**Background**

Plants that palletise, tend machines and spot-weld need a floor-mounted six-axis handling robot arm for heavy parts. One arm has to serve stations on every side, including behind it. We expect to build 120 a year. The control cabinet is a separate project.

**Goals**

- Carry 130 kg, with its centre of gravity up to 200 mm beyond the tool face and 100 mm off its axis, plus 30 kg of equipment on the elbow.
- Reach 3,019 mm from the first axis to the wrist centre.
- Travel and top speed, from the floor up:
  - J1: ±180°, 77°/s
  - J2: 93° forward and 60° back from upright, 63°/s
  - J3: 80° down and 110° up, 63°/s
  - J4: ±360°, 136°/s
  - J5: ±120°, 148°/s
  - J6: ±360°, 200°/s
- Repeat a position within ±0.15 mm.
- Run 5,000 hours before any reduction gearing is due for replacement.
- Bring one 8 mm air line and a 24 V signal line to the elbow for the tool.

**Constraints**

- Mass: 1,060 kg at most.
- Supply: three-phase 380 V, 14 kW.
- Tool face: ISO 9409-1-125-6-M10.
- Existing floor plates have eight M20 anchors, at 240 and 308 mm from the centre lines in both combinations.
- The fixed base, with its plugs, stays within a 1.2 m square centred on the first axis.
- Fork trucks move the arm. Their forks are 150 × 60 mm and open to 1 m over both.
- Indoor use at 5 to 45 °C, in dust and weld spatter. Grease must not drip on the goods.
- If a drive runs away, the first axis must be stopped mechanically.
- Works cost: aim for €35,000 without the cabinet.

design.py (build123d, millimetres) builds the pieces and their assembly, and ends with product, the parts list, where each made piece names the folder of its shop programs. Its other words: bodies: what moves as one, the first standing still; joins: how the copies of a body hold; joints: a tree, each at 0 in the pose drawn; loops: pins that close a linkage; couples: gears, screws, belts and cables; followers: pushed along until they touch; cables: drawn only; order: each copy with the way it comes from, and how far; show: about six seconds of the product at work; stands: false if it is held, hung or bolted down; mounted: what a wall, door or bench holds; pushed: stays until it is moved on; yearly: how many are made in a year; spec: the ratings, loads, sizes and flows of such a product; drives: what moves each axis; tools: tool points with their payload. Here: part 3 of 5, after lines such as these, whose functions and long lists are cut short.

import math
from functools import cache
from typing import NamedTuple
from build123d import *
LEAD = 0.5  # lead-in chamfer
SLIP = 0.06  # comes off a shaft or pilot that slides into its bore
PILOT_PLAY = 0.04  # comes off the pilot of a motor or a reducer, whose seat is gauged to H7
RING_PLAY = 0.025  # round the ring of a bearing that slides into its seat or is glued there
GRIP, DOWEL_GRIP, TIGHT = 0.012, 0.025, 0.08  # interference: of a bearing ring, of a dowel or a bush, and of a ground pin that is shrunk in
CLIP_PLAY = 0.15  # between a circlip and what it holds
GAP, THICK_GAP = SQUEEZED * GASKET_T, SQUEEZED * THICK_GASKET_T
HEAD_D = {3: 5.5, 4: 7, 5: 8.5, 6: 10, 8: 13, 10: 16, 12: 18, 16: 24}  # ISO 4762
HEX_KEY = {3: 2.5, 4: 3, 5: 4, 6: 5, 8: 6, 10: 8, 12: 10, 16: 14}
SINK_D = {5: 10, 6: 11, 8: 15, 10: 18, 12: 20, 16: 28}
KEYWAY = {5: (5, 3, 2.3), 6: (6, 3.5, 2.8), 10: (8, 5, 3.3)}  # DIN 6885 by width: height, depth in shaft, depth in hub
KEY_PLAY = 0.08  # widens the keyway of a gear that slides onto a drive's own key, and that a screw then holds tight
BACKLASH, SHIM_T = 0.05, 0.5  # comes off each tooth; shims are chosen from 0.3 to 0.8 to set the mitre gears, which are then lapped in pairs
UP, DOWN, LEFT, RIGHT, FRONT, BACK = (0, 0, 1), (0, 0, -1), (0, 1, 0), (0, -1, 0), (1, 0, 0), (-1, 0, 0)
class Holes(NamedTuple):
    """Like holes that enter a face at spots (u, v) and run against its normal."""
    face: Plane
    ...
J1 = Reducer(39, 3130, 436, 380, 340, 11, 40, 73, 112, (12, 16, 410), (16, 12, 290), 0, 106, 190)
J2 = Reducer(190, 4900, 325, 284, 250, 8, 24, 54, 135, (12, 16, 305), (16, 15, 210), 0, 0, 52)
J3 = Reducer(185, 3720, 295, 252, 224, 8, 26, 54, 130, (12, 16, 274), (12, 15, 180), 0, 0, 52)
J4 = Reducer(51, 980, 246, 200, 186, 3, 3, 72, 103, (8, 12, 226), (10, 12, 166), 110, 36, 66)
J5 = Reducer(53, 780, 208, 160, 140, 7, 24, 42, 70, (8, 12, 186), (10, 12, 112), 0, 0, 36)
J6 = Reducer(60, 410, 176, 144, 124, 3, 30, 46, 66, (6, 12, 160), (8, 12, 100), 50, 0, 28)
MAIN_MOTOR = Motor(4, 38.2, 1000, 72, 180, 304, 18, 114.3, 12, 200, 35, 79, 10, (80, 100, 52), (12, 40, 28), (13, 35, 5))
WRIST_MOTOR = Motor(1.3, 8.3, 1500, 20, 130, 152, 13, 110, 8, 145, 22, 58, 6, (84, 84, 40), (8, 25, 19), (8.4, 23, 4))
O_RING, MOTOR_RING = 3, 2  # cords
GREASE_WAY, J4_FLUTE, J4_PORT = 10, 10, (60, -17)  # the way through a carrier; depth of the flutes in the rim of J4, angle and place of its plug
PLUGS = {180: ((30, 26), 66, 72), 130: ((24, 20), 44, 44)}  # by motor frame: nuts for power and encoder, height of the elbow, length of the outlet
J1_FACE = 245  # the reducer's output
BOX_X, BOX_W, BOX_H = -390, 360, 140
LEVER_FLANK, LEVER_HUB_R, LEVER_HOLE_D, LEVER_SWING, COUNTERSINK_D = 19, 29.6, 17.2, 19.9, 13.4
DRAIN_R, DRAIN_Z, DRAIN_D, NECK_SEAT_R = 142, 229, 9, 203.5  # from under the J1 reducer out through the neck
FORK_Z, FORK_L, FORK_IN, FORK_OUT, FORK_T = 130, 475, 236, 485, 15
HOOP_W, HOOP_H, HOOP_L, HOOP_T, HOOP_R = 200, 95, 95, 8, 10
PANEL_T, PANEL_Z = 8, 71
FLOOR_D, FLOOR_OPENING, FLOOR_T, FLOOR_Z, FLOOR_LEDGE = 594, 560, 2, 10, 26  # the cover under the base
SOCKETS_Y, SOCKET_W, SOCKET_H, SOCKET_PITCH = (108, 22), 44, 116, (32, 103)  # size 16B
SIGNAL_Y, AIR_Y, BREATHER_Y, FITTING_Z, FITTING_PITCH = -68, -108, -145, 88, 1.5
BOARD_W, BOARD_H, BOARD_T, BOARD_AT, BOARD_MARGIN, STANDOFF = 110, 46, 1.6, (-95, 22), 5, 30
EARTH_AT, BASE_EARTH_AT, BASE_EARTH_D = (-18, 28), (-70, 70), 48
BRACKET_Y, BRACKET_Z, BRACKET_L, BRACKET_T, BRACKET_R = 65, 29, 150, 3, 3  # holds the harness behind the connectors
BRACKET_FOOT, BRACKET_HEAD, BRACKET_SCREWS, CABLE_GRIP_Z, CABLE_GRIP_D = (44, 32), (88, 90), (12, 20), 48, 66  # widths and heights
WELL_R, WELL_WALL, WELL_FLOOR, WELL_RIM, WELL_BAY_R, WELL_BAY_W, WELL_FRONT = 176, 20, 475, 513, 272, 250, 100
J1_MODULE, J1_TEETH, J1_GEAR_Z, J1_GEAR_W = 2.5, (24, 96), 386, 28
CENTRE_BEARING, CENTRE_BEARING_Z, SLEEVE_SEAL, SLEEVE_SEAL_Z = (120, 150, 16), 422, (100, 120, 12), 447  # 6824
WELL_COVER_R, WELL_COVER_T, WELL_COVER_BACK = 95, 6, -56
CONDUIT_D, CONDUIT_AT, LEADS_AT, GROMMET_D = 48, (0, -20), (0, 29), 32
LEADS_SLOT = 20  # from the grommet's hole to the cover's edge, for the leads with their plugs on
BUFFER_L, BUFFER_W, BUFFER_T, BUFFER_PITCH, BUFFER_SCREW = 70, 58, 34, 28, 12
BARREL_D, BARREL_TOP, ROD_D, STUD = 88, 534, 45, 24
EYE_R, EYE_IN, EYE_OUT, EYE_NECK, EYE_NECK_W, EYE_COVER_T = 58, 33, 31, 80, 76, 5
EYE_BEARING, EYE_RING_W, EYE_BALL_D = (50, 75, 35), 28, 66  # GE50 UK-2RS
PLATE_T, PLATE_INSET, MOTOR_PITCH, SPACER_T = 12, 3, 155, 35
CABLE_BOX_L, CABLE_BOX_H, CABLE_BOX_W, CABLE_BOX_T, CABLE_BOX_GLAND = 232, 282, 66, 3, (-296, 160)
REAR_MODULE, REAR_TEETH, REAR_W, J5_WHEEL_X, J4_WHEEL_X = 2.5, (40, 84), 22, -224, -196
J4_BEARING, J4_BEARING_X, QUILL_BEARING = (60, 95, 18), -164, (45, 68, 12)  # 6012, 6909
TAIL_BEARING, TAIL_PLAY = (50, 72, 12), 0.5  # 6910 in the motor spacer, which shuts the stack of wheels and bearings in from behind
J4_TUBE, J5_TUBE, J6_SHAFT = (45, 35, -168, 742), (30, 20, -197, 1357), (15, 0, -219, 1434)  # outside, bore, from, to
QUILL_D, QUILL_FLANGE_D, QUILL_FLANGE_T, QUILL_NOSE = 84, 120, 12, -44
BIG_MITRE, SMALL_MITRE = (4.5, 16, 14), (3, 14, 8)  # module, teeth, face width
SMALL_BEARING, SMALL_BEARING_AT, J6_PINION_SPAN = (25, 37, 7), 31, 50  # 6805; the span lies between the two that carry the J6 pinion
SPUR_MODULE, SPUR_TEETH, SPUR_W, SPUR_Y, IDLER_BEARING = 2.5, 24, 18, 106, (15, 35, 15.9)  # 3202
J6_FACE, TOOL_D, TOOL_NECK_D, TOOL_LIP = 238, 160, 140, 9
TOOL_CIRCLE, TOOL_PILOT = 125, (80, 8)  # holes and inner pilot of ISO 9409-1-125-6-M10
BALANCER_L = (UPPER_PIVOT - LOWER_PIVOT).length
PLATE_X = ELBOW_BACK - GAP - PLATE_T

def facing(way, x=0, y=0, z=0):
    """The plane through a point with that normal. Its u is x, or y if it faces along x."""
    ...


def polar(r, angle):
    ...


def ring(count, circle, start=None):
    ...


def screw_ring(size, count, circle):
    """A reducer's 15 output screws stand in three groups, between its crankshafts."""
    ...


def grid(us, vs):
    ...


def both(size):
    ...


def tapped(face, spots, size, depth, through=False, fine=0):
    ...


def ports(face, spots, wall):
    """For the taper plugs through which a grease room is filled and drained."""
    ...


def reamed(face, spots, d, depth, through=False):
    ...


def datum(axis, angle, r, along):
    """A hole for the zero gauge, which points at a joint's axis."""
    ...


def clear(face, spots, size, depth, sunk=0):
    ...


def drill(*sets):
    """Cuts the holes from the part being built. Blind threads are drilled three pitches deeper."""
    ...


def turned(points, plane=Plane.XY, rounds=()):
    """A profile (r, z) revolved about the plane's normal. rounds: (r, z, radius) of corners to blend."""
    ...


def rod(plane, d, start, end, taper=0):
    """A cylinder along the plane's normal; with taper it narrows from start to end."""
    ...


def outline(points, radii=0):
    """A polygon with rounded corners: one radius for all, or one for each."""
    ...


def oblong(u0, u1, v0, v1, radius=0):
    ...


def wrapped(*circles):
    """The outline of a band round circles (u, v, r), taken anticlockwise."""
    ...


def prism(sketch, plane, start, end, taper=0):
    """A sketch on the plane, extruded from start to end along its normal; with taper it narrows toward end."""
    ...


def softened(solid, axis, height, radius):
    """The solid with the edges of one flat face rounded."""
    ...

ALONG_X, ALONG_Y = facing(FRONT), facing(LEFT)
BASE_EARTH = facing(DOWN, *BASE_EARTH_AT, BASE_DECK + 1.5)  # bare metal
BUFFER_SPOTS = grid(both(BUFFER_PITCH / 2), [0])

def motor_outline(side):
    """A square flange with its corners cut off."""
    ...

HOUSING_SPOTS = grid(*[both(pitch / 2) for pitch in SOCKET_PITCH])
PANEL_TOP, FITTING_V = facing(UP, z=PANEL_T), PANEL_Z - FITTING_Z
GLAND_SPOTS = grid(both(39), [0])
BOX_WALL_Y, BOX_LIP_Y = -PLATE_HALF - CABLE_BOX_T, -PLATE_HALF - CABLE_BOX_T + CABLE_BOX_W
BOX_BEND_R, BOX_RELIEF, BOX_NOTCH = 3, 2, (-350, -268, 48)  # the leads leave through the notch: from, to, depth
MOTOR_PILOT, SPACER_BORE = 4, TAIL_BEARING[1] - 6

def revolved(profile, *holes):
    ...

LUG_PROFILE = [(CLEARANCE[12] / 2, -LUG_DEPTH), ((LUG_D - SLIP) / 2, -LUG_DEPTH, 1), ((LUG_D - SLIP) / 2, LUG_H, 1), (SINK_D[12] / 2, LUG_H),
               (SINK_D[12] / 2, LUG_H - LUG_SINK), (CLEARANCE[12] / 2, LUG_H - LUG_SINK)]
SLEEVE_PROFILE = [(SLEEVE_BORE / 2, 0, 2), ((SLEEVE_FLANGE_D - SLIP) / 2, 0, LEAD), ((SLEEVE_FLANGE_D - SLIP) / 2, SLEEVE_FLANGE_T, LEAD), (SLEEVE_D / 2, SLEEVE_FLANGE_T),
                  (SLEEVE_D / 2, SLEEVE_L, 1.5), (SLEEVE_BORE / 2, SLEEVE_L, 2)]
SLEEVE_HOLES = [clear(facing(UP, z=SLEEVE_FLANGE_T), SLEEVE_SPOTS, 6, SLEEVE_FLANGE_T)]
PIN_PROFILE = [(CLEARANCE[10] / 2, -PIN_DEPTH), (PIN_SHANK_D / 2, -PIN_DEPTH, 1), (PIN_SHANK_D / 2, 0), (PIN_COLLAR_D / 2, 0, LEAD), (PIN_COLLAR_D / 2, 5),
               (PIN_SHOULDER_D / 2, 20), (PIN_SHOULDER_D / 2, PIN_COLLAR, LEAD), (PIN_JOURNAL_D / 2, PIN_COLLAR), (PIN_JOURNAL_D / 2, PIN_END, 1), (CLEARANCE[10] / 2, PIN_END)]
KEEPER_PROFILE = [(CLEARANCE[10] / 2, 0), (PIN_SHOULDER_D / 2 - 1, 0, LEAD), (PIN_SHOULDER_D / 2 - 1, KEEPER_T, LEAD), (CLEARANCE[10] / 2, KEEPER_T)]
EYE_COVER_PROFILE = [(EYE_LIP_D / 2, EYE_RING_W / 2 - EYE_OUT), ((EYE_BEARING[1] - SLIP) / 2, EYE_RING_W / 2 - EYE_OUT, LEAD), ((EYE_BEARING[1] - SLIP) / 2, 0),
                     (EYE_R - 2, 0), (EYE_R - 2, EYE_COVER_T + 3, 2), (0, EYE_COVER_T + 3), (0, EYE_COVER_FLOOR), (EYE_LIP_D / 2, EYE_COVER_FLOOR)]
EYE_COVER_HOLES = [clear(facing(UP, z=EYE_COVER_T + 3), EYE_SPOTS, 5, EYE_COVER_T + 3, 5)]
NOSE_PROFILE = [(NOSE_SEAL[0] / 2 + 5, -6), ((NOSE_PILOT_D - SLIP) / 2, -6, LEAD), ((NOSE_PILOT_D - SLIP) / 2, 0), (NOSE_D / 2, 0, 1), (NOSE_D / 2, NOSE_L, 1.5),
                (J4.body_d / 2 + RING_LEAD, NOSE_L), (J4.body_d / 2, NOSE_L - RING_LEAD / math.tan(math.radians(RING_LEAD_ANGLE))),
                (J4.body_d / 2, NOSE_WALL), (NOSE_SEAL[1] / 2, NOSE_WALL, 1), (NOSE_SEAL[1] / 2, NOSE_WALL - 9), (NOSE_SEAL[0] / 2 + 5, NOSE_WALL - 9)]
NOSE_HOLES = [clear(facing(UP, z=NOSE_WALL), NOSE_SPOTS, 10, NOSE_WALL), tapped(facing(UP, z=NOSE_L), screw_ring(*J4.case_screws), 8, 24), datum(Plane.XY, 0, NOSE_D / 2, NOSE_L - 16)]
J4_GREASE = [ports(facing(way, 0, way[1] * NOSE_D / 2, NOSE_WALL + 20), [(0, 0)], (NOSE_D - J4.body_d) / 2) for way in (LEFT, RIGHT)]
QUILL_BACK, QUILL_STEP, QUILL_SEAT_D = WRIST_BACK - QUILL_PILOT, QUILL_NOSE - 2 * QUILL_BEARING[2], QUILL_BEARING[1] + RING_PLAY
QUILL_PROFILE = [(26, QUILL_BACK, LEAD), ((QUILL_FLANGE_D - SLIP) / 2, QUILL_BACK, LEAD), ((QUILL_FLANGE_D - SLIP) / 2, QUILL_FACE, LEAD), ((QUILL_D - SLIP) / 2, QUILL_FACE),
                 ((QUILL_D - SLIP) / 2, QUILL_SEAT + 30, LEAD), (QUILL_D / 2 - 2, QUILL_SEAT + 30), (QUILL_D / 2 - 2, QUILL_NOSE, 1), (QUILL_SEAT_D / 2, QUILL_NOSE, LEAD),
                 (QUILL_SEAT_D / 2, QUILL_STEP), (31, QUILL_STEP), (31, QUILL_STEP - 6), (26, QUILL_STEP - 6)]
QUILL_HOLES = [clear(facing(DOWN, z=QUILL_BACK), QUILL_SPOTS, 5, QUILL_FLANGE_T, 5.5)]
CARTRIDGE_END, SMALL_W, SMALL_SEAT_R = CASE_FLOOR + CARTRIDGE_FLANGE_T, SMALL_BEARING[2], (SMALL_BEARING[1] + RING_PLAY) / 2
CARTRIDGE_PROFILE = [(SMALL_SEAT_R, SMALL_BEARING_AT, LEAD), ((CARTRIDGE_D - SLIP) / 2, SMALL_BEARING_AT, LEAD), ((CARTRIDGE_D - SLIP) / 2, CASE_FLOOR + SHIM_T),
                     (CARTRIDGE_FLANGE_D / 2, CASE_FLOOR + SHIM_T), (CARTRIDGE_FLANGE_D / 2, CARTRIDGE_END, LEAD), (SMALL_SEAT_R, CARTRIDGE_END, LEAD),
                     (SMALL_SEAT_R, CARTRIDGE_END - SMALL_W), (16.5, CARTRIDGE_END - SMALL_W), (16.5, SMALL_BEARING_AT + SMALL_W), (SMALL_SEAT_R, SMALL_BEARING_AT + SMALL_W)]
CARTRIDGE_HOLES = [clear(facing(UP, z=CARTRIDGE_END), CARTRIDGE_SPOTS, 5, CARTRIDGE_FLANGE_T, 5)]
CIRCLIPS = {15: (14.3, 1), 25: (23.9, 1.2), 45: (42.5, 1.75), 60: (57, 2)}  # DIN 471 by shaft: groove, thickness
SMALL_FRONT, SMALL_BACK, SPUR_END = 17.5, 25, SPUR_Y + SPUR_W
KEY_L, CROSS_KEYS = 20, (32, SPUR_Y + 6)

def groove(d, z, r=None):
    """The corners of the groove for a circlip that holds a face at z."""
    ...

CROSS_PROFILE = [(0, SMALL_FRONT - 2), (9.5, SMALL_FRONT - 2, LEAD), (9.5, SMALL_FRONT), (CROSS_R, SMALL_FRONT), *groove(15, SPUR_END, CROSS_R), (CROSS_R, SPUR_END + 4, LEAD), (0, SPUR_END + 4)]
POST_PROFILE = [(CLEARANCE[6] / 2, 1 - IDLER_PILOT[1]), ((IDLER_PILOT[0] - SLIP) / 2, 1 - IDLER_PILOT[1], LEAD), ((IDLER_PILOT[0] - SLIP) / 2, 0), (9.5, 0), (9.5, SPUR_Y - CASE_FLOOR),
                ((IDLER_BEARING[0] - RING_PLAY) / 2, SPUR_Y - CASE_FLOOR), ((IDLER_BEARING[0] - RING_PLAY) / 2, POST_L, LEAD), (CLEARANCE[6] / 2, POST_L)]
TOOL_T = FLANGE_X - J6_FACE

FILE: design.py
TOOL_PROFILE = [(0, -4), ((J6.pilot_d - PILOT_PLAY) / 2, -4, LEAD), ((J6.pilot_d - PILOT_PLAY) / 2, 0), (TOOL_NECK_D / 2, 0, LEAD), (TOOL_NECK_D / 2, TOOL_T - TOOL_LIP - 3), (TOOL_D / 2, TOOL_T - TOOL_LIP),
                (TOOL_D / 2, TOOL_T, 1), (TOOL_PILOT[0] / 2, TOOL_T, 1), (TOOL_PILOT[0] / 2, TOOL_T - TOOL_PILOT[1]), (0, TOOL_T - TOOL_PILOT[1])]
TOOL_FACE = facing(UP, z=TOOL_T)
TOOL_HOLES = [clear(TOOL_FACE, screw_ring(*J6.out_screws), 8, TOOL_T, 9), tapped(TOOL_FACE, ring(6, TOOL_CIRCLE, 0), 10, TOOL_T, True),
              reamed(TOOL_FACE, [polar(TOOL_CIRCLE / 2, 90)], 10, TOOL_T, True)]
TOOL_GREASE, TOOL_DATUM = ports(TOOL_FACE.offset(-TOOL_PILOT[1]), [(0, 0)], TOOL_T - TOOL_PILOT[1] + 4), datum(Plane.XY, -90, TOOL_NECK_D / 2, 6)


def make_stop_lug():
    return revolved(LUG_PROFILE)


def make_cable_sleeve():
    return revolved(SLEEVE_PROFILE, *SLEEVE_HOLES)


def make_balancer_pin():
    return revolved(PIN_PROFILE)


def make_pin_keeper():
    return revolved(KEEPER_PROFILE)


def make_eye_cover():
    return revolved(EYE_COVER_PROFILE, *EYE_COVER_HOLES)


def make_nose():
    return revolved(NOSE_PROFILE, *NOSE_HOLES, *J4_GREASE)


def make_bevel_quill():
    return revolved(QUILL_PROFILE, *QUILL_HOLES)


def make_cartridge():
    return revolved(CARTRIDGE_PROFILE, *CARTRIDGE_HOLES)


def make_idler_post():
    return revolved(POST_PROFILE)


def make_tool_flange():
    return revolved(TOOL_PROFILE, *TOOL_HOLES, TOOL_GREASE, TOOL_DATUM)


# ================================================================ shafts and gears, with keys on +x and set screws on -x
J4_KEYS, J5_KEYS, J6_KEYS = (-154, 726), (-184, 1341), (-206, 1420)  # their middles, along the forearm from J3


def key_face(d, width, z):
    """The floor of a keyseat."""
    return Plane((d / 2 - KEYWAY[width][1], 0, z), x_dir=UP, z_dir=FRONT)


def key_block(face, width, length, height):
    return prism(wrapped(*[(u, 0, width / 2) for u in both((length - width) / 2)]), face, 0, height)


def keyseats(d, width, places):
    add([key_block(key_face(d, width, z), width, KEY_L, 10) for z in places], mode=Mode.SUBTRACT)


def keyway(d, width, start, end, play=0):
    add(prism(oblong(0, d / 2 + KEYWAY[width][2], *both((width + play) / 2)), Plane.XY, start, end), mode=Mode.SUBTRACT)


def set_screw_hole(hub_d, bore, z, size=6):
    return tapped(facing(BACK, -hub_d / 2, 0, z), [(0, 0)], size, (hub_d - bore) / 2 + 1, True)


def cross_holes(sizes, d):
    """Tooling holes, by which the shafts are held for keyseating."""
    return Holes(Plane((sizes[0] / 2, 0, 0), x_dir=UP, z_dir=FRONT), grid((90, sizes[3] - sizes[2] - 90), [0]), d, sizes[0], through=True)


J5_TUBE_HOLES, J6_SHAFT_HOLES = cross_holes(J5_TUBE, 4), cross_holes(J6_SHAFT, 3.4)


def shaft_profile(sizes):
    d, bore, start, end = sizes
    return [(bore / 2, 0), ((d - SLIP) / 2, 0, LEAD), ((d - SLIP) / 2, end - start, LEAD), (bore / 2, end - start)]


def drawn_shaft(sizes, width, keys, *holes):
    d, _, start, _ = sizes
    with BuildPart() as part:
        add(turned(shaft_profile(sizes)))
        keyseats(d, width, [z - start for z in keys])
        if holes:
            drill(*holes)
    return part.part


def make_j4_tube():
    return drawn_shaft(J4_TUBE, 6, J4_KEYS)


def make_j5_tube():
    return drawn_shaft(J5_TUBE, 6, J5_KEYS, J5_TUBE_HOLES)


def make_j6_shaft():
    return drawn_shaft(J6_SHAFT, 5, J6_KEYS, J6_SHAFT_HOLES)


# Two oil-filled bushes are pressed on the J6 shaft and come out with it. They run in the J5 tube's smooth bore, and keep the shaft from whirling.
BUSH_D, BUSH_BORE, BUSH_L = J5_TUBE[1] - 0.15, J6_SHAFT[0] - SLIP - 0.04, 20
BUSH_PROFILE = [(BUSH_BORE / 2, 0, LEAD), (BUSH_D / 2, 0, LEAD), (BUSH_D / 2, BUSH_L, LEAD), (BUSH_BORE / 2, BUSH_L, LEAD)]
# The coupling is seated on the end of the motor's shaft, and a set screw on each side holds the J6 shaft to that along its axis.
COUPLING_STEP, COUPLING_L, COUPLING_DEPTH = 45, 65, 42
COUPLING_X = PLATE_X - SPACER_T + WRIST_MOTOR.shaft_length - COUPLING_DEPTH
COUPLING_PROFILE = [(WRIST_MOTOR.shaft_d / 2, 0, 1), (19, 0, LEAD), (19, COUPLING_STEP, LEAD), (13.5, COUPLING_STEP), (13.5, COUPLING_L, LEAD),
                    (J6_SHAFT[0] / 2, COUPLING_L, LEAD), (J6_SHAFT[0] / 2, COUPLING_DEPTH), (WRIST_MOTOR.shaft_d / 2, COUPLING_DEPTH)]
COUPLING_KEYWAYS = ((WRIST_MOTOR.shaft_d, WRIST_MOTOR.key, 0, COUPLING_DEPTH - 4), (J6_SHAFT[0], 5, COUPLING_DEPTH, COUPLING_L))
COUPLING_HOLES = [set_screw_hole(38, WRIST_MOTOR.shaft_d, COUPLING_DEPTH / 2), set_screw_hole(27, J6_SHAFT[0], COUPLING_L - 8, 5)]
COUPLING_RELIEF = Holes(facing(FRONT, 19, 0, COUPLING_DEPTH - 4), [(0, 0)], 8, 8, through=True)  # the blind keyway runs out in it


def make_shaft_bush():
    return revolved(BUSH_PROFILE)


def make_coupling():
    with BuildPart() as part:
        add(turned(COUPLING_PROFILE))
        for sizes in COUPLING_KEYWAYS:
            keyway(*sizes)
        drill(*COUPLING_HOLES, COUPLING_RELIEF)
    return part.part


def make_cross_shaft():
    with BuildPart() as part:
        add(turned(CROSS_PROFILE))
        keyseats(J6_SHAFT[0], 5, CROSS_KEYS)
    return part.part


def half_tooth(module, teeth, r):
    """Half the angle, in radians, that an involute tooth of 20 degrees covers at radius r."""
    pitch, alpha = module * teeth / 2, math.radians(20)
    beta = math.acos(min(1, pitch * math.cos(alpha) / r))
    return (math.pi * module / 2 - BACKLASH) / (2 * pitch) + math.tan(alpha) - alpha - math.tan(beta) + beta


def cut_teeth(module, teeth, start, end):
    """Cuts the gaps into the blank being built; a tooth stands on +x."""
    root, tip = module * (teeth / 2 - 1.25), module * (teeth / 2 + 1) + 0.5
    foot = max(root, module * teeth / 2 * math.cos(math.radians(20)))
    at = lambda r, side: polar(r, 180 / teeth + side * (180 / teeth - math.degrees(half_tooth(module, teeth, r))))
    with BuildSketch() as gap:
        with BuildLine():
            for side in both(1):
                ThreePointArc(at(foot, side), at((foot + tip) / 2, side), at(tip, side))
            Line(at(tip, -1), at(tip, 1))
            Polyline(*[at(foot, -1)] * (foot > root), at(root, -1), at(root, 1), *[at(foot, 1)] * (foot > root))
        make_face()
    cutter = prism(gap.sketch, Plane.XY, start - 0.1, end + 0.1)
    add([Rot(0, 0, 360 * k / teeth) * cutter for k in range(teeth)], mode=Mode.SUBTRACT)


class Gear(NamedTuple):
    profile: list
    module: float
    teeth: int
    face: tuple  # the teeth, from and to
    keyway: tuple = ()  # bore, width, from, to, and play if it has any
    holes: tuple = ()


def tip_r(module, teeth):
    return module * (teeth / 2 + 1)


def spur_gear(gear):
    with BuildPart() as part:
        add(turned(gear.profile))
        cut_teeth(gear.module, gear.teeth, *gear.face)
        if gear.keyway:
            keyway(*gear.keyway)
        if gear.holes:
            drill(*gear.holes)
    return part.part


PINION_GAP, PINION_WEB, WEB_BORE = (19, J5_WHEEL_X - PLATE_X), (12, 6.8), (24, 17)  # J1, then J4 and J5: from the motor's face, and the web
WRIST_PINION_L, WASHER_ROOM_D = J4_WHEEL_X + REAR_W - J5_WHEEL_X, 30


def pinion(module, teeth, face, length, hub_d, motor):
    """z runs away from the motor. A screw in the shaft's end draws a washer and the pinion's web against that end."""
    k, bore, r, hub = motor == WRIST_MOTOR, motor.shaft_d / 2, tip_r(module, teeth), hub_d / 2
    seat = motor.shaft_length - PINION_GAP[k]
    web = seat + PINION_WEB[k]
    near, far = [(hub, 0, LEAD), (hub, face[0])] * (face[0] > 0), [(hub, face[1]), (hub, length, LEAD)] * (face[1] < length)
    room = [(WASHER_ROOM_D / 2, length, LEAD), (WASHER_ROOM_D / 2, web)] * (web < length)
    profile = [(bore, 0, LEAD), *near, (r, face[0]), (r, face[1]), *far, *room, (WEB_BORE[k] / 2, web), (WEB_BORE[k] / 2, seat), (bore, seat)]
    return Gear(profile, module, teeth, face, (motor.shaft_d, motor.key, 0, web, KEY_PLAY))


J1_PINION_L = WELL_FLOOR - PINION_GAP[0] - J1_GEAR_Z + 2
J1_PINION = pinion(J1_MODULE, J1_TEETH[0], (J1_PINION_L - J1_GEAR_W - 4, J1_PINION_L), J1_PINION_L, 52, MAIN_MOTOR)
J4_PINION, J5_PINION = (pinion(REAR_MODULE, REAR_TEETH[0], (z, z + REAR_W), WRIST_PINION_L, 40, WRIST_MOTOR) for z in (J4_WHEEL_X - J5_WHEEL_X, 0))
J1_INPUT_Z, J1_INPUT_SPOTS = J1_FACE + J1.length + 6, ring(6, 170)  # the screws stand outside the bearing, which is pressed on first
J1_GEAR_TOP, J1_GEAR_R, J1_GEAR_END = J1_GEAR_Z + J1_GEAR_W, tip_r(J1_MODULE, J1_TEETH[1]), CENTRE_BEARING_Z + CENTRE_BEARING[2]
CENTRE_HUB_D, J4_HUB_D, J5_HUB_D, TAIL_HUB_D, SMALL_HUB_D = (sizes[0] + GRIP for sizes in (CENTRE_BEARING, J4_BEARING, QUILL_BEARING, TAIL_BEARING, SMALL_BEARING))
CENTRE_GEAR = Gear([(r, z - J1_INPUT_Z, *c) for r, z, *c in (
    (J1.hollow_d / 2, J1_INPUT_Z - 4), (60 - SLIP / 2, J1_INPUT_Z - 4, LEAD), (60 - SLIP / 2, J1_INPUT_Z), (J1.input_d / 2, J1_INPUT_Z, LEAD), (J1.input_d / 2, J1_GEAR_Z),
    (J1_GEAR_R, J1_GEAR_Z), (J1_GEAR_R, J1_GEAR_TOP), (64, J1_GEAR_TOP), (64, CENTRE_BEARING_Z), (CENTRE_HUB_D / 2, CENTRE_BEARING_Z),
    (CENTRE_HUB_D / 2, J1_GEAR_END, 1), (J1.hollow_d / 2, J1_GEAR_END))], J1_MODULE, J1_TEETH[1], (J1_GEAR_Z - J1_INPUT_Z, J1_GEAR_TOP - J1_INPUT_Z),
    holes=(clear(facing(UP, z=J1_GEAR_TOP - J1_INPUT_Z), J1_INPUT_SPOTS, 8, J1_GEAR_TOP - J1_INPUT_Z, 9),))
WHEEL_R = tip_r(REAR_MODULE, REAR_TEETH[1])
J4_SHOULDER, J4_HUB, J4_SEAT_D = J4_BEARING_X - J4_WHEEL_X, 72, QUILL_BEARING[1] + RING_PLAY
J4_WHEEL = Gear([(J4_SEAT_D / 2, 0, LEAD), (WHEEL_R, 0), (WHEEL_R, REAR_W), (35, REAR_W), (35, J4_SHOULDER), (J4_HUB_D / 2, J4_SHOULDER),
                 *groove(60, J4_SHOULDER + J4_BEARING[2], J4_HUB_D / 2), (J4_HUB_D / 2, J4_HUB, 1), (J4_TUBE[0] / 2, J4_HUB, LEAD), (J4_TUBE[0] / 2, 26), (30.5, 26),
                 (30.5, QUILL_BEARING[2]), (J4_SEAT_D / 2, QUILL_BEARING[2])],
                REAR_MODULE, REAR_TEETH[1], (0, REAR_W), (J4_TUBE[0], 6, 26, J4_HUB), (set_screw_hole(J4_BEARING[0], J4_TUBE[0], J4_HUB - 10),))
J5_SHOULDER, J5_HUB, J5_TAIL = J4_WHEEL_X - J5_WHEEL_X, 53, PLATE_X + TAIL_PLAY - J5_WHEEL_X
J5_WHEEL = Gear([(21, J5_TAIL, LEAD), (TAIL_HUB_D / 2, J5_TAIL, LEAD), (TAIL_HUB_D / 2, J5_TAIL + TAIL_BEARING[2]), (27.5, J5_TAIL + TAIL_BEARING[2]), (27.5, 0),
                 (WHEEL_R, 0), (WHEEL_R, REAR_W), (25.5, REAR_W), (25.5, J5_SHOULDER), (J5_HUB_D / 2, J5_SHOULDER), (J5_HUB_D / 2, J5_HUB, LEAD),
                 (J5_TUBE[0] / 2, J5_HUB, LEAD), (J5_TUBE[0] / 2, 8), (21, 8)],
                REAR_MODULE, REAR_TEETH[1], (0, REAR_W), (J5_TUBE[0], 6, 8, J5_HUB), (set_screw_hole(QUILL_BEARING[0], J5_TUBE[0], J5_HUB - 7),))
SPUR_R, SPUR_HUB = tip_r(SPUR_MODULE, SPUR_TEETH), CARTRIDGE_END - SMALL_W - SPUR_Y
SPUR = Gear([(J6_SHAFT[0] / 2, SPUR_HUB, LEAD), (SMALL_HUB_D / 2, SPUR_HUB, LEAD), (SMALL_HUB_D / 2, SPUR_HUB + SMALL_W), (14.5, SPUR_HUB + SMALL_W), (14.5, 0),
             (SPUR_R, 0), (SPUR_R, SPUR_W), (J6_SHAFT[0] / 2, SPUR_W)], SPUR_MODULE, SPUR_TEETH, (0, SPUR_W), (J6_SHAFT[0], 5, SPUR_HUB, SPUR_W))

IDLER_BORE_R = (IDLER_BEARING[1] - GRIP) / 2
IDLER = Gear([(IDLER_BORE_R, 0, LEAD), (SPUR_R, 0), (SPUR_R, SPUR_W), (15.5, SPUR_W), (15.5, IDLER_BEARING[2]), (IDLER_BORE_R, IDLER_BEARING[2])], SPUR_MODULE, SPUR_TEETH, (0, SPUR_W))


def make_j1_pinion():
    return spur_gear(J1_PINION)


def make_centre_gear():
    return spur_gear(CENTRE_GEAR)


def make_j4_pinion():
    return spur_gear(J4_PINION)


def make_j5_pinion():
    return spur_gear(J5_PINION)


def make_j4_wheel():
    return spur_gear(J4_WHEEL)


def make_j5_wheel():
    return spur_gear(J5_WHEEL)


def make_wrist_gear():
    return spur_gear(SPUR)


def make_idler_gear():
    return spur_gear(IDLER)


# Mitre gears have straight teeth, and their apex at the origin
MITRE_TIP, MITRE_ROOT = 0.9, -1.2  # in modules


def cone_point(mitre, height, share=1):
    """(r, z) at a height above the pitch cone on the outer end of a tooth, drawn toward the apex by share."""
    module, teeth, _ = mitre
    return share * (module * teeth / 2 + height * module / math.sqrt(2)), share * (module * teeth / 2 - height * module / math.sqrt(2))


def toe_share(mitre):
    return 1 - mitre[2] / (mitre[0] * mitre[1] / math.sqrt(2))


def mitre_rim(mitre, back):
    """The blank from its front face round the teeth to its back face."""
    toe, low = toe_share(mitre), MITRE_ROOT - 0.15
    return [cone_point(mitre, low, toe), cone_point(mitre, MITRE_TIP, toe), cone_point(mitre, MITRE_TIP), cone_point(mitre, low), (cone_point(mitre, low)[0], back)]


def mitre_flank(mitre):
    """Points (x, y, z) up one flank of the gap that lies on +x, at the outer end: the involute of the back cone, on the plane that touches it."""
    module, teeth, _ = mitre
    virtual, points = teeth * math.sqrt(2), []
    for height in (MITRE_ROOT, -0.7, -0.3, 0.1, 0.5, MITRE_TIP + 0.2):
        r, z = cone_point(mitre, height)
        angle = math.pi / teeth - half_tooth(module, virtual, module * (virtual / 2 + height)) * math.sqrt(2)
        x, y = polar(r, math.degrees(angle) * (0.86 if height == MITRE_ROOT else 1))
        points.append(tuple(c * (r + z) / (x + z) for c in (x, y, z)))
    return points


def mitre_gear(mitre, profile, key, *holes):
    flank = mitre_flank(mitre)
    section = flank + [(x, -y, z) for x, y, z in reversed(flank)]
    with BuildPart() as gap:
        loft([Face(Wire.make_polygon([Vector(p) * share for p in section])) for share in (toe_share(mitre) - 0.05, 1.05)], ruled=True)
    with BuildPart() as part:
        add(turned(profile))
        add([Rot(0, 0, (k + 0.5) * 360 / mitre[1]) * gap.part for k in range(mitre[1])], mode=Mode.SUBTRACT)
        keyway(*key)
        if holes:
            drill(*holes)
    return part.part


BIG_FRONT, BIG_BACK = cone_point(BIG_MITRE, MITRE_ROOT - 0.15, toe_share(BIG_MITRE))[1], -QUILL_NOSE - 1.5
BEVEL_PINION_END, BEVEL_WHEEL_END, SMALL_STEP = 129, 66, SMALL_BEARING_AT + 2 * SMALL_W
J6_PINION_TAIL = SMALL_BEARING_AT + J6_PINION_SPAN
J6_PINION_END = J6_PINION_TAIL + SMALL_W
BEVEL_HUB_R = (QUILL_BEARING[0] + GRIP) / 2
BEVEL_TAIL, BEVEL_TAIL_R = 76, 22  # behind the circlip the hub is eased, so that its bearings slip over
BEVEL_PINION_PROFILE = [(SMALL_SEAT_R, BIG_FRONT, LEAD), *mitre_rim(BIG_MITRE, BIG_BACK), (25, BIG_BACK), (25, -QUILL_NOSE), (BEVEL_HUB_R, -QUILL_NOSE),
                        *groove(45, -QUILL_STEP, BEVEL_HUB_R), (BEVEL_HUB_R, BEVEL_TAIL), (BEVEL_TAIL_R, BEVEL_TAIL + 2), (BEVEL_TAIL_R, BEVEL_PINION_END, LEAD),
                        (J5_TUBE[0] / 2, BEVEL_PINION_END, 1), (J5_TUBE[0] / 2, J6_PINION_END + 2), (17, J6_PINION_END + 2), (17, J6_PINION_END), (SMALL_SEAT_R, J6_PINION_END)]
BEVEL_WHEEL_PROFILE = [(10, BIG_FRONT, LEAD), *mitre_rim(BIG_MITRE, BIG_BACK), (18, BIG_BACK), (18, BEVEL_WHEEL_END, LEAD), (10, BEVEL_WHEEL_END, LEAD)]
BEVEL_PINION_KEY, BEVEL_WHEEL_KEY = (J5_TUBE[0], 6, BIG_FRONT, BEVEL_PINION_END), (20, 6, BIG_FRONT, BEVEL_WHEEL_END, KEY_PLAY)
BEVEL_WHEEL_HOLE = set_screw_hole(36, 20, BEVEL_WHEEL_END - 11)
SMALL_RIM = mitre_rim(SMALL_MITRE, SMALL_BACK)
SMALL_HEAD = [(J6_SHAFT[0] / 2, SMALL_FRONT, LEAD), (SMALL_RIM[0][0], SMALL_FRONT), *SMALL_RIM[1:], (14.5, SMALL_BACK), (14.5, SMALL_BEARING_AT), (SMALL_HUB_D / 2, SMALL_BEARING_AT)]
SMALL_MITRE_PROFILE = [*SMALL_HEAD, (SMALL_HUB_D / 2, SMALL_STEP, LEAD), (J6_SHAFT[0] / 2, SMALL_STEP, LEAD)]
SMALL_MITRE_KEY = (J6_SHAFT[0], 5, SMALL_FRONT - 1, SMALL_STEP)
# The J6 pinion is a small mitre gear with a long hub, which runs in two bearings inside the bevel pinion. The rear one is pressed up to a circlip and takes the thrust.
J6_PINION_CLIP = J6_PINION_TAIL - CIRCLIPS[SMALL_BEARING[0]][1]
J6_PINION_GROOVE = groove(SMALL_BEARING[0], J6_PINION_CLIP - CLIP_PLAY, SMALL_HUB_D / 2)
J6_PINION_MOUTH_R = J6_SHAFT[0] / 2 + LEAD  # the shaft fits under the teeth and the front bearing only
J6_PINION_PROFILE = [*SMALL_HEAD, *J6_PINION_GROOVE, (SMALL_HUB_D / 2, J6_PINION_END, LEAD), (J6_PINION_MOUTH_R, J6_PINION_END, LEAD),
                     (J6_PINION_MOUTH_R, SMALL_STEP + 1), (J6_SHAFT[0] / 2, SMALL_STEP)]
J6_PINION_KEY = (J6_SHAFT[0], 5, SMALL_FRONT - 1, J6_PINION_END)


def make_small_mitre_gear():
    return mitre_gear(SMALL_MITRE, SMALL_MITRE_PROFILE, SMALL_MITRE_KEY)


def make_j6_pinion():
    return mitre_gear(SMALL_MITRE, J6_PINION_PROFILE, J6_PINION_KEY)


def make_bevel_pinion():
    return mitre_gear(BIG_MITRE, BEVEL_PINION_PROFILE, BEVEL_PINION_KEY)


def make_bevel_wheel():
    return mitre_gear(BIG_MITRE, BEVEL_WHEEL_PROFILE, BEVEL_WHEEL_KEY, BEVEL_WHEEL_HOLE)


# ================================================================ bought parts
@cache
def make_screw(size, length):
    """ISO 4762, class 12.9."""
    r, head = size / 2, HEAD_D[size] / 2
    with BuildPart() as part:
        add(turned([(0, -length), (r, -length, size / 12), (r, 0), (head, 0), (head, size, size / 10), (0, size)]))
        with BuildSketch(Plane.XY.offset(size)):
            RegularPolygon(HEX_KEY[size] / 2, 6, major_radius=False)
        extrude(amount=-0.55 * size, mode=Mode.SUBTRACT)
    return part.part


@cache
def make_countersunk_screw(size, length):
    """ISO 10642."""
    r, head = size / 2, COUNTERSINK_D / 2
    with BuildPart() as part:
        add(turned([(0, -length), (r, -length, size / 10), (r, r - head), (head, 0), (0, 0)]))
        with BuildSketch():
            RegularPolygon(size / 3, 6, major_radius=False)
        extrude(amount=-0.44 * size, mode=Mode.SUBTRACT)
    return part.part


@cache
def make_set_screw(size, length):
    """ISO 4026, or a plug DIN 906 without its taper."""
    with BuildPart() as part:
        add(turned([(0, -length), (size / 2, -length, size / 10), (size / 2, 0), (0, 0)]))
        with BuildSketch():
            RegularPolygon(size / 4, 6, major_radius=False)
        extrude(amount=-0.45 * length, mode=Mode.SUBTRACT)
    return part.part


def hexagon(across, start, end):
    with BuildSketch() as sketch:
        RegularPolygon(across / 2, 6, major_radius=False)
    return prism(sketch.sketch, Plane.XY, start, end)


def make_nut(size, across, height, collar=0):
    """collar: the height of a nylon insert."""
    with BuildPart() as part:
        add(hexagon(across, 0, height))
        if collar:
            add(rod(Plane.XY, across - 0.5, height, height + collar, 20))
        Hole(size / 2)
    return part.part


def make_ring(bore, outside, height):
    """A washer."""
    return turned([(bore / 2, 0), (outside / 2, 0), (outside / 2, height), (bore / 2, height)])


@cache
def make_dowel(d, length):
    return turned([(0, 0), (d / 2, 0, LEAD), (d / 2, length, LEAD), (0, length)])


@cache
def make_key(width):
    """DIN 6885 A."""
    return key_block(Plane.XY, width - SLIP / 2, KEY_L - 0.2, KEYWAY[width][0])


@cache
def make_circlip(d):
    """DIN 471; it thins toward its lugs."""
    root, t = CIRCLIPS[d]
    wide = 1.2 + d / 14
    with BuildPart() as part:
        with BuildSketch():
            with Locations((0.2 * wide, 0)):
                Circle(root / 2 + 0.8 * wide)
            add(oblong(-root / 2 - 1.15 * wide, -root / 3, *both(1.8 * wide), 1))
            Circle(root / 2, mode=Mode.SUBTRACT)
            add(oblong(-d, 0, *both(0.5 * wide)), mode=Mode.SUBTRACT)
        extrude(amount=t)
    return part.part


@cache
def make_bearing(sizes):
    """Inner ring, and outer ring with balls and seals."""
    bore, outside, width = sizes
    r0, r1, depth = bore / 2, outside / 2, (outside - bore) / 2
    split, lip = r0 + 0.3 * depth, r1 - 0.3 * depth
    race = [(split, 0.3 * width), (split - 0.12 * depth, 0.42 * width), (split - 0.12 * depth, 0.58 * width), (split, 0.7 * width)]
    inner = [(r0, 0, LEAD), (split, 0), *race, (split, width), (r0, width, LEAD)]
    outer = [(split + 0.05, 0.5), (lip, 0.5), (lip, 0), (r1, 0, LEAD), (r1, width, LEAD), (lip, width), (lip, width - 0.5), (split + 0.05, width - 0.5), *[(r + 0.05, z) for r, z in race[::-1]]]
    return turned(inner), turned(outer)


def make_eye_bearing():
    """Sealed spherical plain bearing with a PTFE lining, which takes no grease: inner and outer ring."""
    bore, outside, width = EYE_BEARING
    with BuildPart() as inner:
        Sphere(EYE_BALL_D / 2)
        add(make_ring(bore, outside, width).moved(Pos(0, 0, -width / 2)), mode=Mode.INTERSECT)
        add(turned([(0, -width / 2), (bore / 2 + LEAD, -width / 2), (bore / 2, LEAD - width / 2), (0, LEAD - width / 2)]), mode=Mode.SUBTRACT)
    with BuildPart() as outer:
        add(turned([(0, -EYE_RING_W / 2), (outside / 2, -EYE_RING_W / 2, LEAD), (outside / 2, EYE_RING_W / 2, LEAD), (0, EYE_RING_W / 2)]))
        Sphere(EYE_BALL_D / 2 + 0.05, mode=Mode.SUBTRACT)
    return inner.part, outer.part


def make_lip_seal(sizes):
    """Its back is z = 0; the open side faces the grease. The rubber is a little larger than its bore."""
    bore, outside, width = sizes
    r0, r1 = bore / 2, outside / 2 + 0.05
    return turned([(r0 + 1, 0), (r1, 0, LEAD), (r1, width, LEAD), (r1 - 2, width), (r1 - 2, 2), (r0 + 3, 2), (r0 + 3, width - 2), (r0 - 0.3, width - 2), (r0 - 0.3, width - 3)])


def o_ring_z(r):
    return -r.seat - 10


def make_o_ring(r):
    with BuildPart() as part:
        Torus(r.body_d / 2 - 0.4 * O_RING, O_RING / 2)
    return part.part


@cache
def make_motor_ring(d):
    with BuildPart() as part:
        Torus((d + MOTOR_RING) / 2, MOTOR_RING / 2)
    return part.part


def case_screw_holes(r):
    return clear(facing(UP, z=-r.flange_top), screw_ring(*r.case_screws), r.case_screws[0], r.seat - r.flange_top, J4_FLUTE * (r == J4))


def output_holes(r):
    return tapped(Plane.XY, screw_ring(*r.out_screws), r.out_screws[0], 2 * r.out_screws[0] + 2)


J4_CASE_GREASE = ports(Plane((*polar(J4.flange_d / 2, J4_PORT[0]), J4_PORT[1]), z_dir=(*polar(1, J4_PORT[0]), 0)), [(0, 0)], (J4.flange_d - J4.carrier_d) / 2)


def make_reducer_case(r):
    """Pin ring and outer races."""
    body, bore, z = (r.body_d - PILOT_PLAY) / 2, r.carrier_d / 2 + 0.05, o_ring_z(r)
    root = r.body_d / 2 - 0.8 * O_RING
    front = [(body, -r.gap, 1), (body, -r.flange_top)] * (r.flange_top > r.gap)
    with BuildPart() as part:
        add(turned([(bore, -r.gap), *front, (r.flange_d / 2, -r.flange_top, 1), (r.flange_d / 2, -r.seat, 1), (body, -r.seat), (body, z + 2), (root, z + 2), (root, z - 2), (body, z - 2),
                    (body, -r.length, 1), (bore, -r.length), (bore, -0.65 * r.length), (bore - 6, -0.65 * r.length), (bore - 6, -0.35 * r.length), (bore, -0.35 * r.length)]))
        drill(case_screw_holes(r))
        if r == J4:
            size, count, circle = r.case_screws
            flute = prism(oblong(circle / 2, r.flange_d, *both(SINK_D[size] / 2)), Plane.XY, -r.flange_top - J4_FLUTE, 0)
            add([Rot(0, 0, (k + 0.5) * 360 / count) * flute for k in range(count)], mode=Mode.SUBTRACT)
            drill(J4_CASE_GREASE)
    return part.part


def make_reducer_carrier(r):
    """Output flange, with the cranks and cycloid discs in it, and a way for the grease to pass through."""
    rim, hub, low, high = (r.carrier_d - PILOT_PLAY) / 2, r.input_d / 2 + 0.05, -0.65 * r.length - 0.05, -0.35 * r.length + 0.05
    bore = r.hollow_d / 2 + 2 if r.hollow_d else GREASE_WAY / 2
    face = [(bore, -5), (r.pilot_d / 2, -5), (r.pilot_d / 2, 0, LEAD)] if r.pilot_d else [(bore, 0)]
    with BuildPart() as part:
        add(turned([*face, (rim, 0, 1), (rim, high), (rim - 6, high), (rim - 6, low), (rim, low), (rim, 1 - r.length), (hub, 1 - r.length),
                    (hub, -0.85 * r.length - 0.05), (hub + 4, -0.85 * r.length - 0.05), (hub + 4, -0.7 * r.length + 0.05), (hub, -0.7 * r.length + 0.05), (hub, -0.5 * r.length), (bore, -0.5 * r.length)]))
        drill(output_holes(r), *[Holes(Plane.XY, [(0, -DRAIN_R)], GREASE_WAY, r.length, through=True)] * (r == J1))
    return part.part


J1_INPUT_HOLES = tapped(facing(DOWN, z=J1_FACE - J1_INPUT_Z), J1_INPUT_SPOTS, 8, 16)


def make_reducer_input(r):
    """Sun gear. On J2 and J3 it has no bearing, and rides on the motor's keyed shaft. The others have their own:
    J1 takes the centre gear, J4 a keyed tube, and on J5 and J6 a mitre gear slides onto a keyed stub; that of J6 has a groove for a circlip."""
    hub, bore = r.input_d / 2, r.hollow_d / 2
    back = -r.length - {J1: 6, J2: 20, J3: 20, J4: 40, J5: 4, J6: 7}[r]
    with BuildPart() as part:
        add(turned([(bore, back), (hub, back, LEAD), (hub, -0.85 * r.length), (hub + 4, -0.85 * r.length), (hub + 4, -0.7 * r.length), (hub, -0.7 * r.length),
                    (hub, -0.5 * r.length - 1), (bore, -0.5 * r.length - 1)]))
        if r == J1:
            add(rod(Plane.XY, 120, back, back + 5), mode=Mode.SUBTRACT)
            drill(J1_INPUT_HOLES)
        elif r in (J5, J6):
            d, width, length, play = (20, 6, 34, SLIP / 2) if r == J5 else (15, 5, 31, 0.1)  # on J6 the play comes off the key
            stub = (d - SLIP / 2) / 2
            clip = [(radius, back - z) for radius, z in groove(d, SMALL_STEP - SMALL_FRONT, stub)] if r == J6 else []
            add(turned([(0, back), (stub, back), *clip, (stub, back - length, LEAD), (0, back - length)]))
            add(key_block(key_face(d, width, back - length / 2), width - play, KEY_L, KEYWAY[width][0]))
        else:
            d, width, depth = (J4_TUBE[0], 6, 39) if r == J4 else (MAIN_MOTOR.shaft_d, MAIN_MOTOR.key, 62)
            add(turned([(0, back), (d / 2 + 1, back), (d / 2, back + 1), (d / 2, back + depth), (0, back + depth)]), mode=Mode.SUBTRACT)
            keyway(d, width, back, back + depth)
    return part.part


END_PLATE, SOCKET_DS, SOCKET_L, REAR_SHAFT_D = 8, (20, 16), 12, 20  # power and encoder sockets differ, so that their plugs can't be swapped


def motor_body(m):
    """The frame's section, fluted at the corners so that a key reaches the screws."""
    with BuildSketch() as sketch:
        RectangleRounded(m.side, m.side, 4)
        for u, v in ring(4, m.circle):
            with Locations((u * 1.21, v * 1.21)):
                RectangleRounded(m.side / 3, m.side / 3, m.side / 12, mode=Mode.SUBTRACT)
    return sketch.sketch


def motor_rooms(m):
    """Ends of the magnet pack, and of the brake."""
    return (-m.flange - 12, -0.66 * m.length), (-0.66 * m.length - 10, END_PLATE - m.length)


def motor_sockets(m):
    """Power with brake, and encoder: the planes on which their plugs sit."""
    return facing(FRONT, m.side * 0.62 if m.side > 150 else m.side / 2 + 3, 0, 27 - m.length), facing(FRONT, m.cap[1] - m.cap[0] / 2 + 3, 0, -m.length - m.cap[2] / 2)


def add_socket(m, k, base):
    face = motor_sockets(m)[k]
    add([prism(oblong(-16, 16, -16, 16, 3), face, -base, 0), rod(face, SOCKET_DS[k], 0, SOCKET_L)])


def shaft_thread(m):
    """DIN 332 D."""
    return tapped(facing(UP, z=m.shaft_length), [(0, 0)], m.end_screw[0], m.end_screw[2])


@cache
def make_motor_stator(m):
    (p0, p1), (b0, b1) = motor_rooms(m)
    with BuildPart() as part:
        extrude(motor_outline(m.side), m.flange, dir=DOWN)
        add(prism(motor_body(m), Plane.XY, -m.flange, b1))
        add(turned([(0, 0), ((m.pilot_d - PILOT_PLAY) / 2, 0), ((m.pilot_d - PILOT_PLAY) / 2, MOTOR_PILOT, LEAD), (0, MOTOR_PILOT)]))
        add_socket(m, 0, 30)
        add([rod(Plane.XY, m.shaft_d + 0.06, p0, 10), rod(Plane.XY, 0.55 * m.side, p1, p0), rod(Plane.XY, REAR_SHAFT_D + 0.06, b0, p1), rod(Plane.XY, 0.66 * m.side, b1, b0)], mode=Mode.SUBTRACT)
        drill(clear(Plane.XY, ring(4, m.circle), m.screw, m.flange - 1))
    return part.part


@cache
def make_motor_rotor(m):
    (p0, p1), _ = motor_rooms(m)
    r, pack, end, key_l = (m.shaft_d - SLIP / 2) / 2, 0.275 * m.side - 0.6, -m.length - 14, 0.6 * m.shaft_length
    with BuildPart() as part:
        add(turned([(0, end), (REAR_SHAFT_D / 2, end), (REAR_SHAFT_D / 2, p1 + 0.05), (pack, p1 + 0.05), (pack, p0 - 0.05), (r, p0 - 0.05), (r, m.shaft_length, 1), (0, m.shaft_length)]))
        add(key_block(key_face(m.shaft_d, m.key, m.shaft_length - 4 - key_l / 2), m.key - SLIP / 2, key_l, KEYWAY[m.key][0]))
        drill(shaft_thread(m))
    return part.part


@cache
def make_motor_brake(m):
    _, (b0, b1) = motor_rooms(m)
    bore, r = REAR_SHAFT_D / 2 + 0.3, 0.33 * m.side
    return turned([(bore, b1), (r, b1), (r, b0 - 12), (r - 6, b0 - 12), (r - 6, b0 - 8), (r, b0 - 8), (r, b0), (bore, b0)])


@cache
def make_motor_encoder(m):
    bore = REAR_SHAFT_D / 2 + 0.3
    return turned([(bore, -m.length), (28, -m.length), (28, -m.length - 24, 3), (0, -m.length - 24), (0, -m.length - 15), (bore, -m.length - 15)])


@cache
def make_motor_cap(m):
    width, height, length = m.cap
    with BuildPart() as part:
        add(prism(motor_body(m), Plane.XY, -m.length, END_PLATE - m.length))
        add(softened(prism(oblong(-width / 2, height - width / 2, *both(width / 2), 12), Plane.XY, -m.length, -m.length - length), "Z", -m.length - length, 4))
        add_socket(m, 1, 6)
        add([rod(Plane.XY, 60, -m.length - 28, -m.length), rod(Plane.XY, REAR_SHAFT_D + 1, -m.length, 0)], mode=Mode.SUBTRACT)
    return part.part


@cache
def make_motor_plug(m, k):
    """An angled, keyed plug for power (0) or encoder (1); its lead leaves along +x."""
    nuts, height, length = PLUGS[m.side]
    nut, r, socket = nuts[k], nuts[k] / 2 - 2, SOCKET_DS[k] / 2
    with BuildPart() as part:
        with BuildLine() as way:
            FilletPolyline((0, 0, 20), (0, 0, height), (0.6 * length, 0, height), radius=r + 3)
        sweep(prism(oblong(-r, r, -r, r, 0.8 * r), Plane.XY, 19, 20).faces().sort_by(Axis.Z)[-1], way.line)
        add(turned([(socket, 0.5), (nut / 2 + 2, 0.5, 1), (nut / 2 + 2, 21, 1), (0, 21), (0, SOCKET_L), (socket, SOCKET_L)]))
        add(turned([(0, 0.55 * length), (r + 3, 0.55 * length), (r + 3, 0.75 * length), (r - 3, 0.75 * length), (r - 4, length), (0, length)], facing(FRONT, z=height)))
    return part.part


J2_RANGE = (-60, 93)  # forward from upright
STROKE = (-312, 10)  # from the pose as drawn: 7 is used with the arm 14 degrees back, and 300 with the front buffers squeezed flat
# The gas fills the barrel and the hollow rod: 2.2 litres at 150 bar, of which the rod's stroke takes 0.48.
# So 24 kN rise to 30.5, or to 33.5 in a quick move
ROD_L, ROD_BORE, COLLAR_L, STUD_L = 435, 35, 12, 20
BARREL_BORE, BARREL_FLOOR, BARREL_HEAD, GUIDE_D = 78, 92, 20, 55  # the rod runs in a guide 100 long, whose end stops its collar
ROD_Z = BALANCER_L - EYE_NECK - ROD_L


def make_balancer_barrel():
    stop, roof, r = ROD_Z + COLLAR_L + STROKE[1], BARREL_TOP - BARREL_HEAD, BARREL_BORE / 2
    return turned([(0, EYE_NECK - STUD_L), (STUD / 2, EYE_NECK - STUD_L, 1), (STUD / 2, EYE_NECK), (BARREL_D / 2, EYE_NECK, 3), (BARREL_D / 2, BARREL_TOP, 3),
                   (ROD_D / 2 + 0.05, BARREL_TOP), (ROD_D / 2 + 0.05, stop), (GUIDE_D / 2, stop), (GUIDE_D / 2, roof), (r, roof), (r, BARREL_FLOOR), (0, BARREL_FLOOR)])


def make_balancer_rod():
    return turned([(ROD_BORE / 2, 0), (GUIDE_D / 2, 0, 1), (GUIDE_D / 2, COLLAR_L), (ROD_D / 2, COLLAR_L), (ROD_D / 2, ROD_L, 1), (STUD / 2, ROD_L),
                   (STUD / 2, ROD_L + STUD_L, 1), (0, ROD_L + STUD_L), (0, ROD_L - STUD_L), (ROD_BORE / 2, ROD_L - STUD_L)])


BUFFER_SINK, GLAND_T, GLAND_L, SOCKET_T = 16, 5, 34, 4


def make_buffer():
    with BuildPart() as part:
        with BuildSketch():
            Circle(BUFFER_L / 2)
            Rectangle(BUFFER_L, BUFFER_W, mode=Mode.INTERSECT)
        extrude(amount=BUFFER_T)
        fillet(part.edges().group_by(Axis.Z)[-1], 3)
        drill(clear(facing(UP, z=BUFFER_T), BUFFER_SPOTS, BUFFER_SCREW, BUFFER_T, BUFFER_SINK))
    return part.part


def make_conduit_gland():
    with BuildPart() as part:
        extrude(wrapped((GLAND_SPOTS[0][0], 0, 8), (0, 0, 30), (GLAND_SPOTS[1][0], 0, 8), (0, 0, 30)), GLAND_T, dir=UP)
        add(turned([(0, GLAND_T), (29.5, GLAND_T), (29.5, GLAND_L, 2), (0, GLAND_L)]))
        Hole((CONDUIT_D + 0.5) / 2)
        drill(clear(facing(UP, z=GLAND_T), GLAND_SPOTS, 5, GLAND_T))
    return part.part


def make_connector_housing():
    """With the side plates of its two latches."""
    with BuildPart() as part:
        extrude(oblong(*both(SOCKET_W / 2), *both(SOCKET_H / 2), 3), SOCKET_T, dir=UP)
        add(prism(oblong(-20, 20, -47, 47, 4), Plane.XY, SOCKET_T, 24))
        add(prism(oblong(-16, 16, -41, 41, 2), Plane.XY, -18, 0))
        for side, end in grid(both(1), both(1)):
            latch = wrapped((end * 24, 14, 6), (end * 38, 42, 5))
            add([prism(latch, ALONG_X, side * (SOCKET_W / 2 - 0.8), side * (SOCKET_W / 2 + 1)), rod(facing(FRONT, 0, end * 24, 14), 7, side * 19, side * (SOCKET_W / 2 + 2))])
        drill(clear(facing(UP, z=SOCKET_T), HOUSING_SPOTS, 4, SOCKET_T))
    return part.part


def make_connector_hood():
    with BuildPart() as part:
        add(prism(outline([(-47, 24), (47, 24), (47, 68), (22, 108), (-22, 108), (-47, 68)], (0, 0, 40, 5, 5, 40)), facing(FRONT), *both(SOCKET_W / 2 - 1)))
        add(turned([(0, 108), (17, 108), (17, 123, 3), (0, 123)]))
    return part.part


@cache
def make_fitting(size, across, length, bore=0):
    """A bulkhead socket, air coupling or breather; its thread points down."""
    with BuildPart() as part:
        add(hexagon(across, 0, 7))
        add(turned([(0, -12), (size / 2, -12, LEAD), (size / 2, 8), (across / 2 - 1, 8), (across / 2 - 1, 0.6 * length), (size / 2 - 1, 0.75 * length), (size / 2 - 1, length, 1), (0, length)]))
        if bore:
            Hole(bore / 2)
    return part.part


def make_standoff():
    with BuildPart() as part:
        add(hexagon(5.5, 0, STANDOFF))
        add(rod(Plane.XY, 3, -6, 0))
        add(rod(Plane.XY, 3, STANDOFF - 8, STANDOFF), mode=Mode.SUBTRACT)
    return part.part


class Lane(NamedTuple):
    """Where a cable lies: (u, v) on the connector plate, (y, z) in the cable grip, and (x, y) in the J1 sleeve."""
    d: float
    socket: tuple
    grip: tuple
    sleeve: tuple


POWER, ENCODER = SOCKETS_Y
TRUNKS = {"power": Lane(22, (POWER, 22), (16, -10), (-10, -20)), "encoders": Lane(14, (ENCODER, 22), (-7, -19), (12, -20)),  # these go on in the conduit
          "signals": Lane(7, (SIGNAL_Y, FITTING_V), (-20, -3), (6, -6)), "air": Lane(8, (AIR_Y, FITTING_V), (-19, 13), (6, -34))}
LEADS = {"J1 power": Lane(11, (POWER, -8), (20, 12), (-7, 29)), "J2 power": Lane(11, (POWER, -26), (8, 22), (7, 29)),
         "J1 encoder": Lane(7, (ENCODER, -8), (-3, -2), (0, 19)), "J2 encoder": Lane(7, (ENCODER, -26), (-4, 11), (0, 39))}
LANES = {**TRUNKS, **LEADS}
NOTCH_Y, NOTCH_LEADS = -99, {"J3 power": (-278, 11), "J3 encoder": (-292, 7), "J5 power": (-312, 10), "J5 encoder": (-330, 7)}  # x, diameter


def grommet(hole_d, sheet, cables):
    """A split rubber plug that grips cables (u, v, d); its head lies on the sheet at z = 0."""
    r = hole_d / 2
    with BuildPart() as part:
        add(turned([(0, -sheet - 4), (r + 0.4, -sheet - 4, 1.5), (r + 0.4, 0), (r + 2.5, 0), (r + 2.5, 3, 1), (0, 3)]))
        add([rod(facing(UP, u, v), d, -sheet - 5, 4) for u, v, d in cables], mode=Mode.SUBTRACT)
    return part.part


def make_cable_grip():
    """Between here and the well cover the harness runs free for 1.1 m, round a loop in the base: J1 twists it 160 degrees a metre."""
    return grommet(CABLE_GRIP_D, BRACKET_T, [(*lane.grip, lane.d) for lane in LANES.values()])


def make_grommet():
    """Its tongue shuts the slot in the well cover."""
    with BuildPart() as part:
        add(grommet(GROMMET_D, WELL_COVER_T - 4, [(lane.sleeve[0] - LEADS_AT[0], lane.sleeve[1] - LEADS_AT[1], lane.d) for lane in LEADS.values()]))
        add(prism(oblong(*both(LEADS_SLOT / 2 + 0.2), GROMMET_D / 2 - 2, WELL_COVER_R - LEADS_AT[1]), Plane.XY, -WELL_COVER_T, 0))
    return part.part


def make_notch_grommet():
    """Slides into the notch of the cable box."""
    start, end, depth = BOX_NOTCH
    with BuildPart() as part:
        for grown, low, high in ((0.3, 0, CABLE_BOX_T), (3, -2.5, 0), (3, CABLE_BOX_T, CABLE_BOX_T + 2.5)):
            corners = [(start - grown, BOX_LIP_Y - depth - grown), (end + grown, BOX_LIP_Y - depth - grown), (end + grown, BOX_LIP_Y), (start - grown, BOX_LIP_Y)]
            add(prism(outline(corners, (8 + grown, 8 + grown, 0, 0)), Plane.XY, low, high))
        add([rod(facing(UP, x, NOTCH_Y), d, -5, 10) for x, d in NOTCH_LEADS.values()], mode=Mode.SUBTRACT)
    return part.part


def make_earth_lug():
    with BuildPart() as part:
        extrude(wrapped((0, 0, 6), (0, 12, 3)), 1, dir=UP)
        Hole(3.2)
        add(rod(facing(LEFT, z=3), 6, 11, 22))
    return part.part


# ================================================================ where the pieces go
HOME = Pos()


def on(frame, way, x=0, y=0, z=0):
    return frame * facing(way, x, y, z).location


def pointing(frame, x_way, z_way, x=0, y=0, z=0):
    return frame * Plane((x, y, z), x_dir=x_way, z_dir=z_way).location


def spread(frame, spots, z=0):
    return [frame * Pos(u, v, z) for u, v in spots]


def seats(frame, holes):
    """Where the screws' heads bear in a set of holes."""
    return spread(frame * holes.face.location, holes.spots, -holes.sink[1])


def half_pitch(teeth):
    return Rot(0, 0, 180 / teeth)


FLIP = Rot(180, 0, 0)
FORKS = [Pos(0, 0, FORK_Z) * Rot(0, 0, angle) for angle in (0, 180)]
HOOPS = [place for fork in FORKS for place in spread(fork, grid(both((FORK_L - HOOP_L) / 2), [FORK_OUT - HOOP_W / 2]), FORK_T)]
PANEL = on(HOME, BACK, BOX_X - THICK_GAP, 0, PANEL_Z)
SOCKETS = spread(PANEL, grid(SOCKETS_Y, [0]), PANEL_T)
BOARD, EARTHS = PANEL * Pos(*BOARD_AT, -STANDOFF) * FLIP, [PANEL * Pos(*EARTH_AT) * FLIP, BASE_EARTH.location * Rot(0, 0, 90)]
BRACKET, FLOOR = Pos(BOX_X - THICK_GAP, BRACKET_Y, BRACKET_Z), on(HOME, DOWN, z=FLOOR_Z)
CABLE_GRIP = on(BRACKET, FRONT, BRACKET_L, 0, CABLE_GRIP_Z)
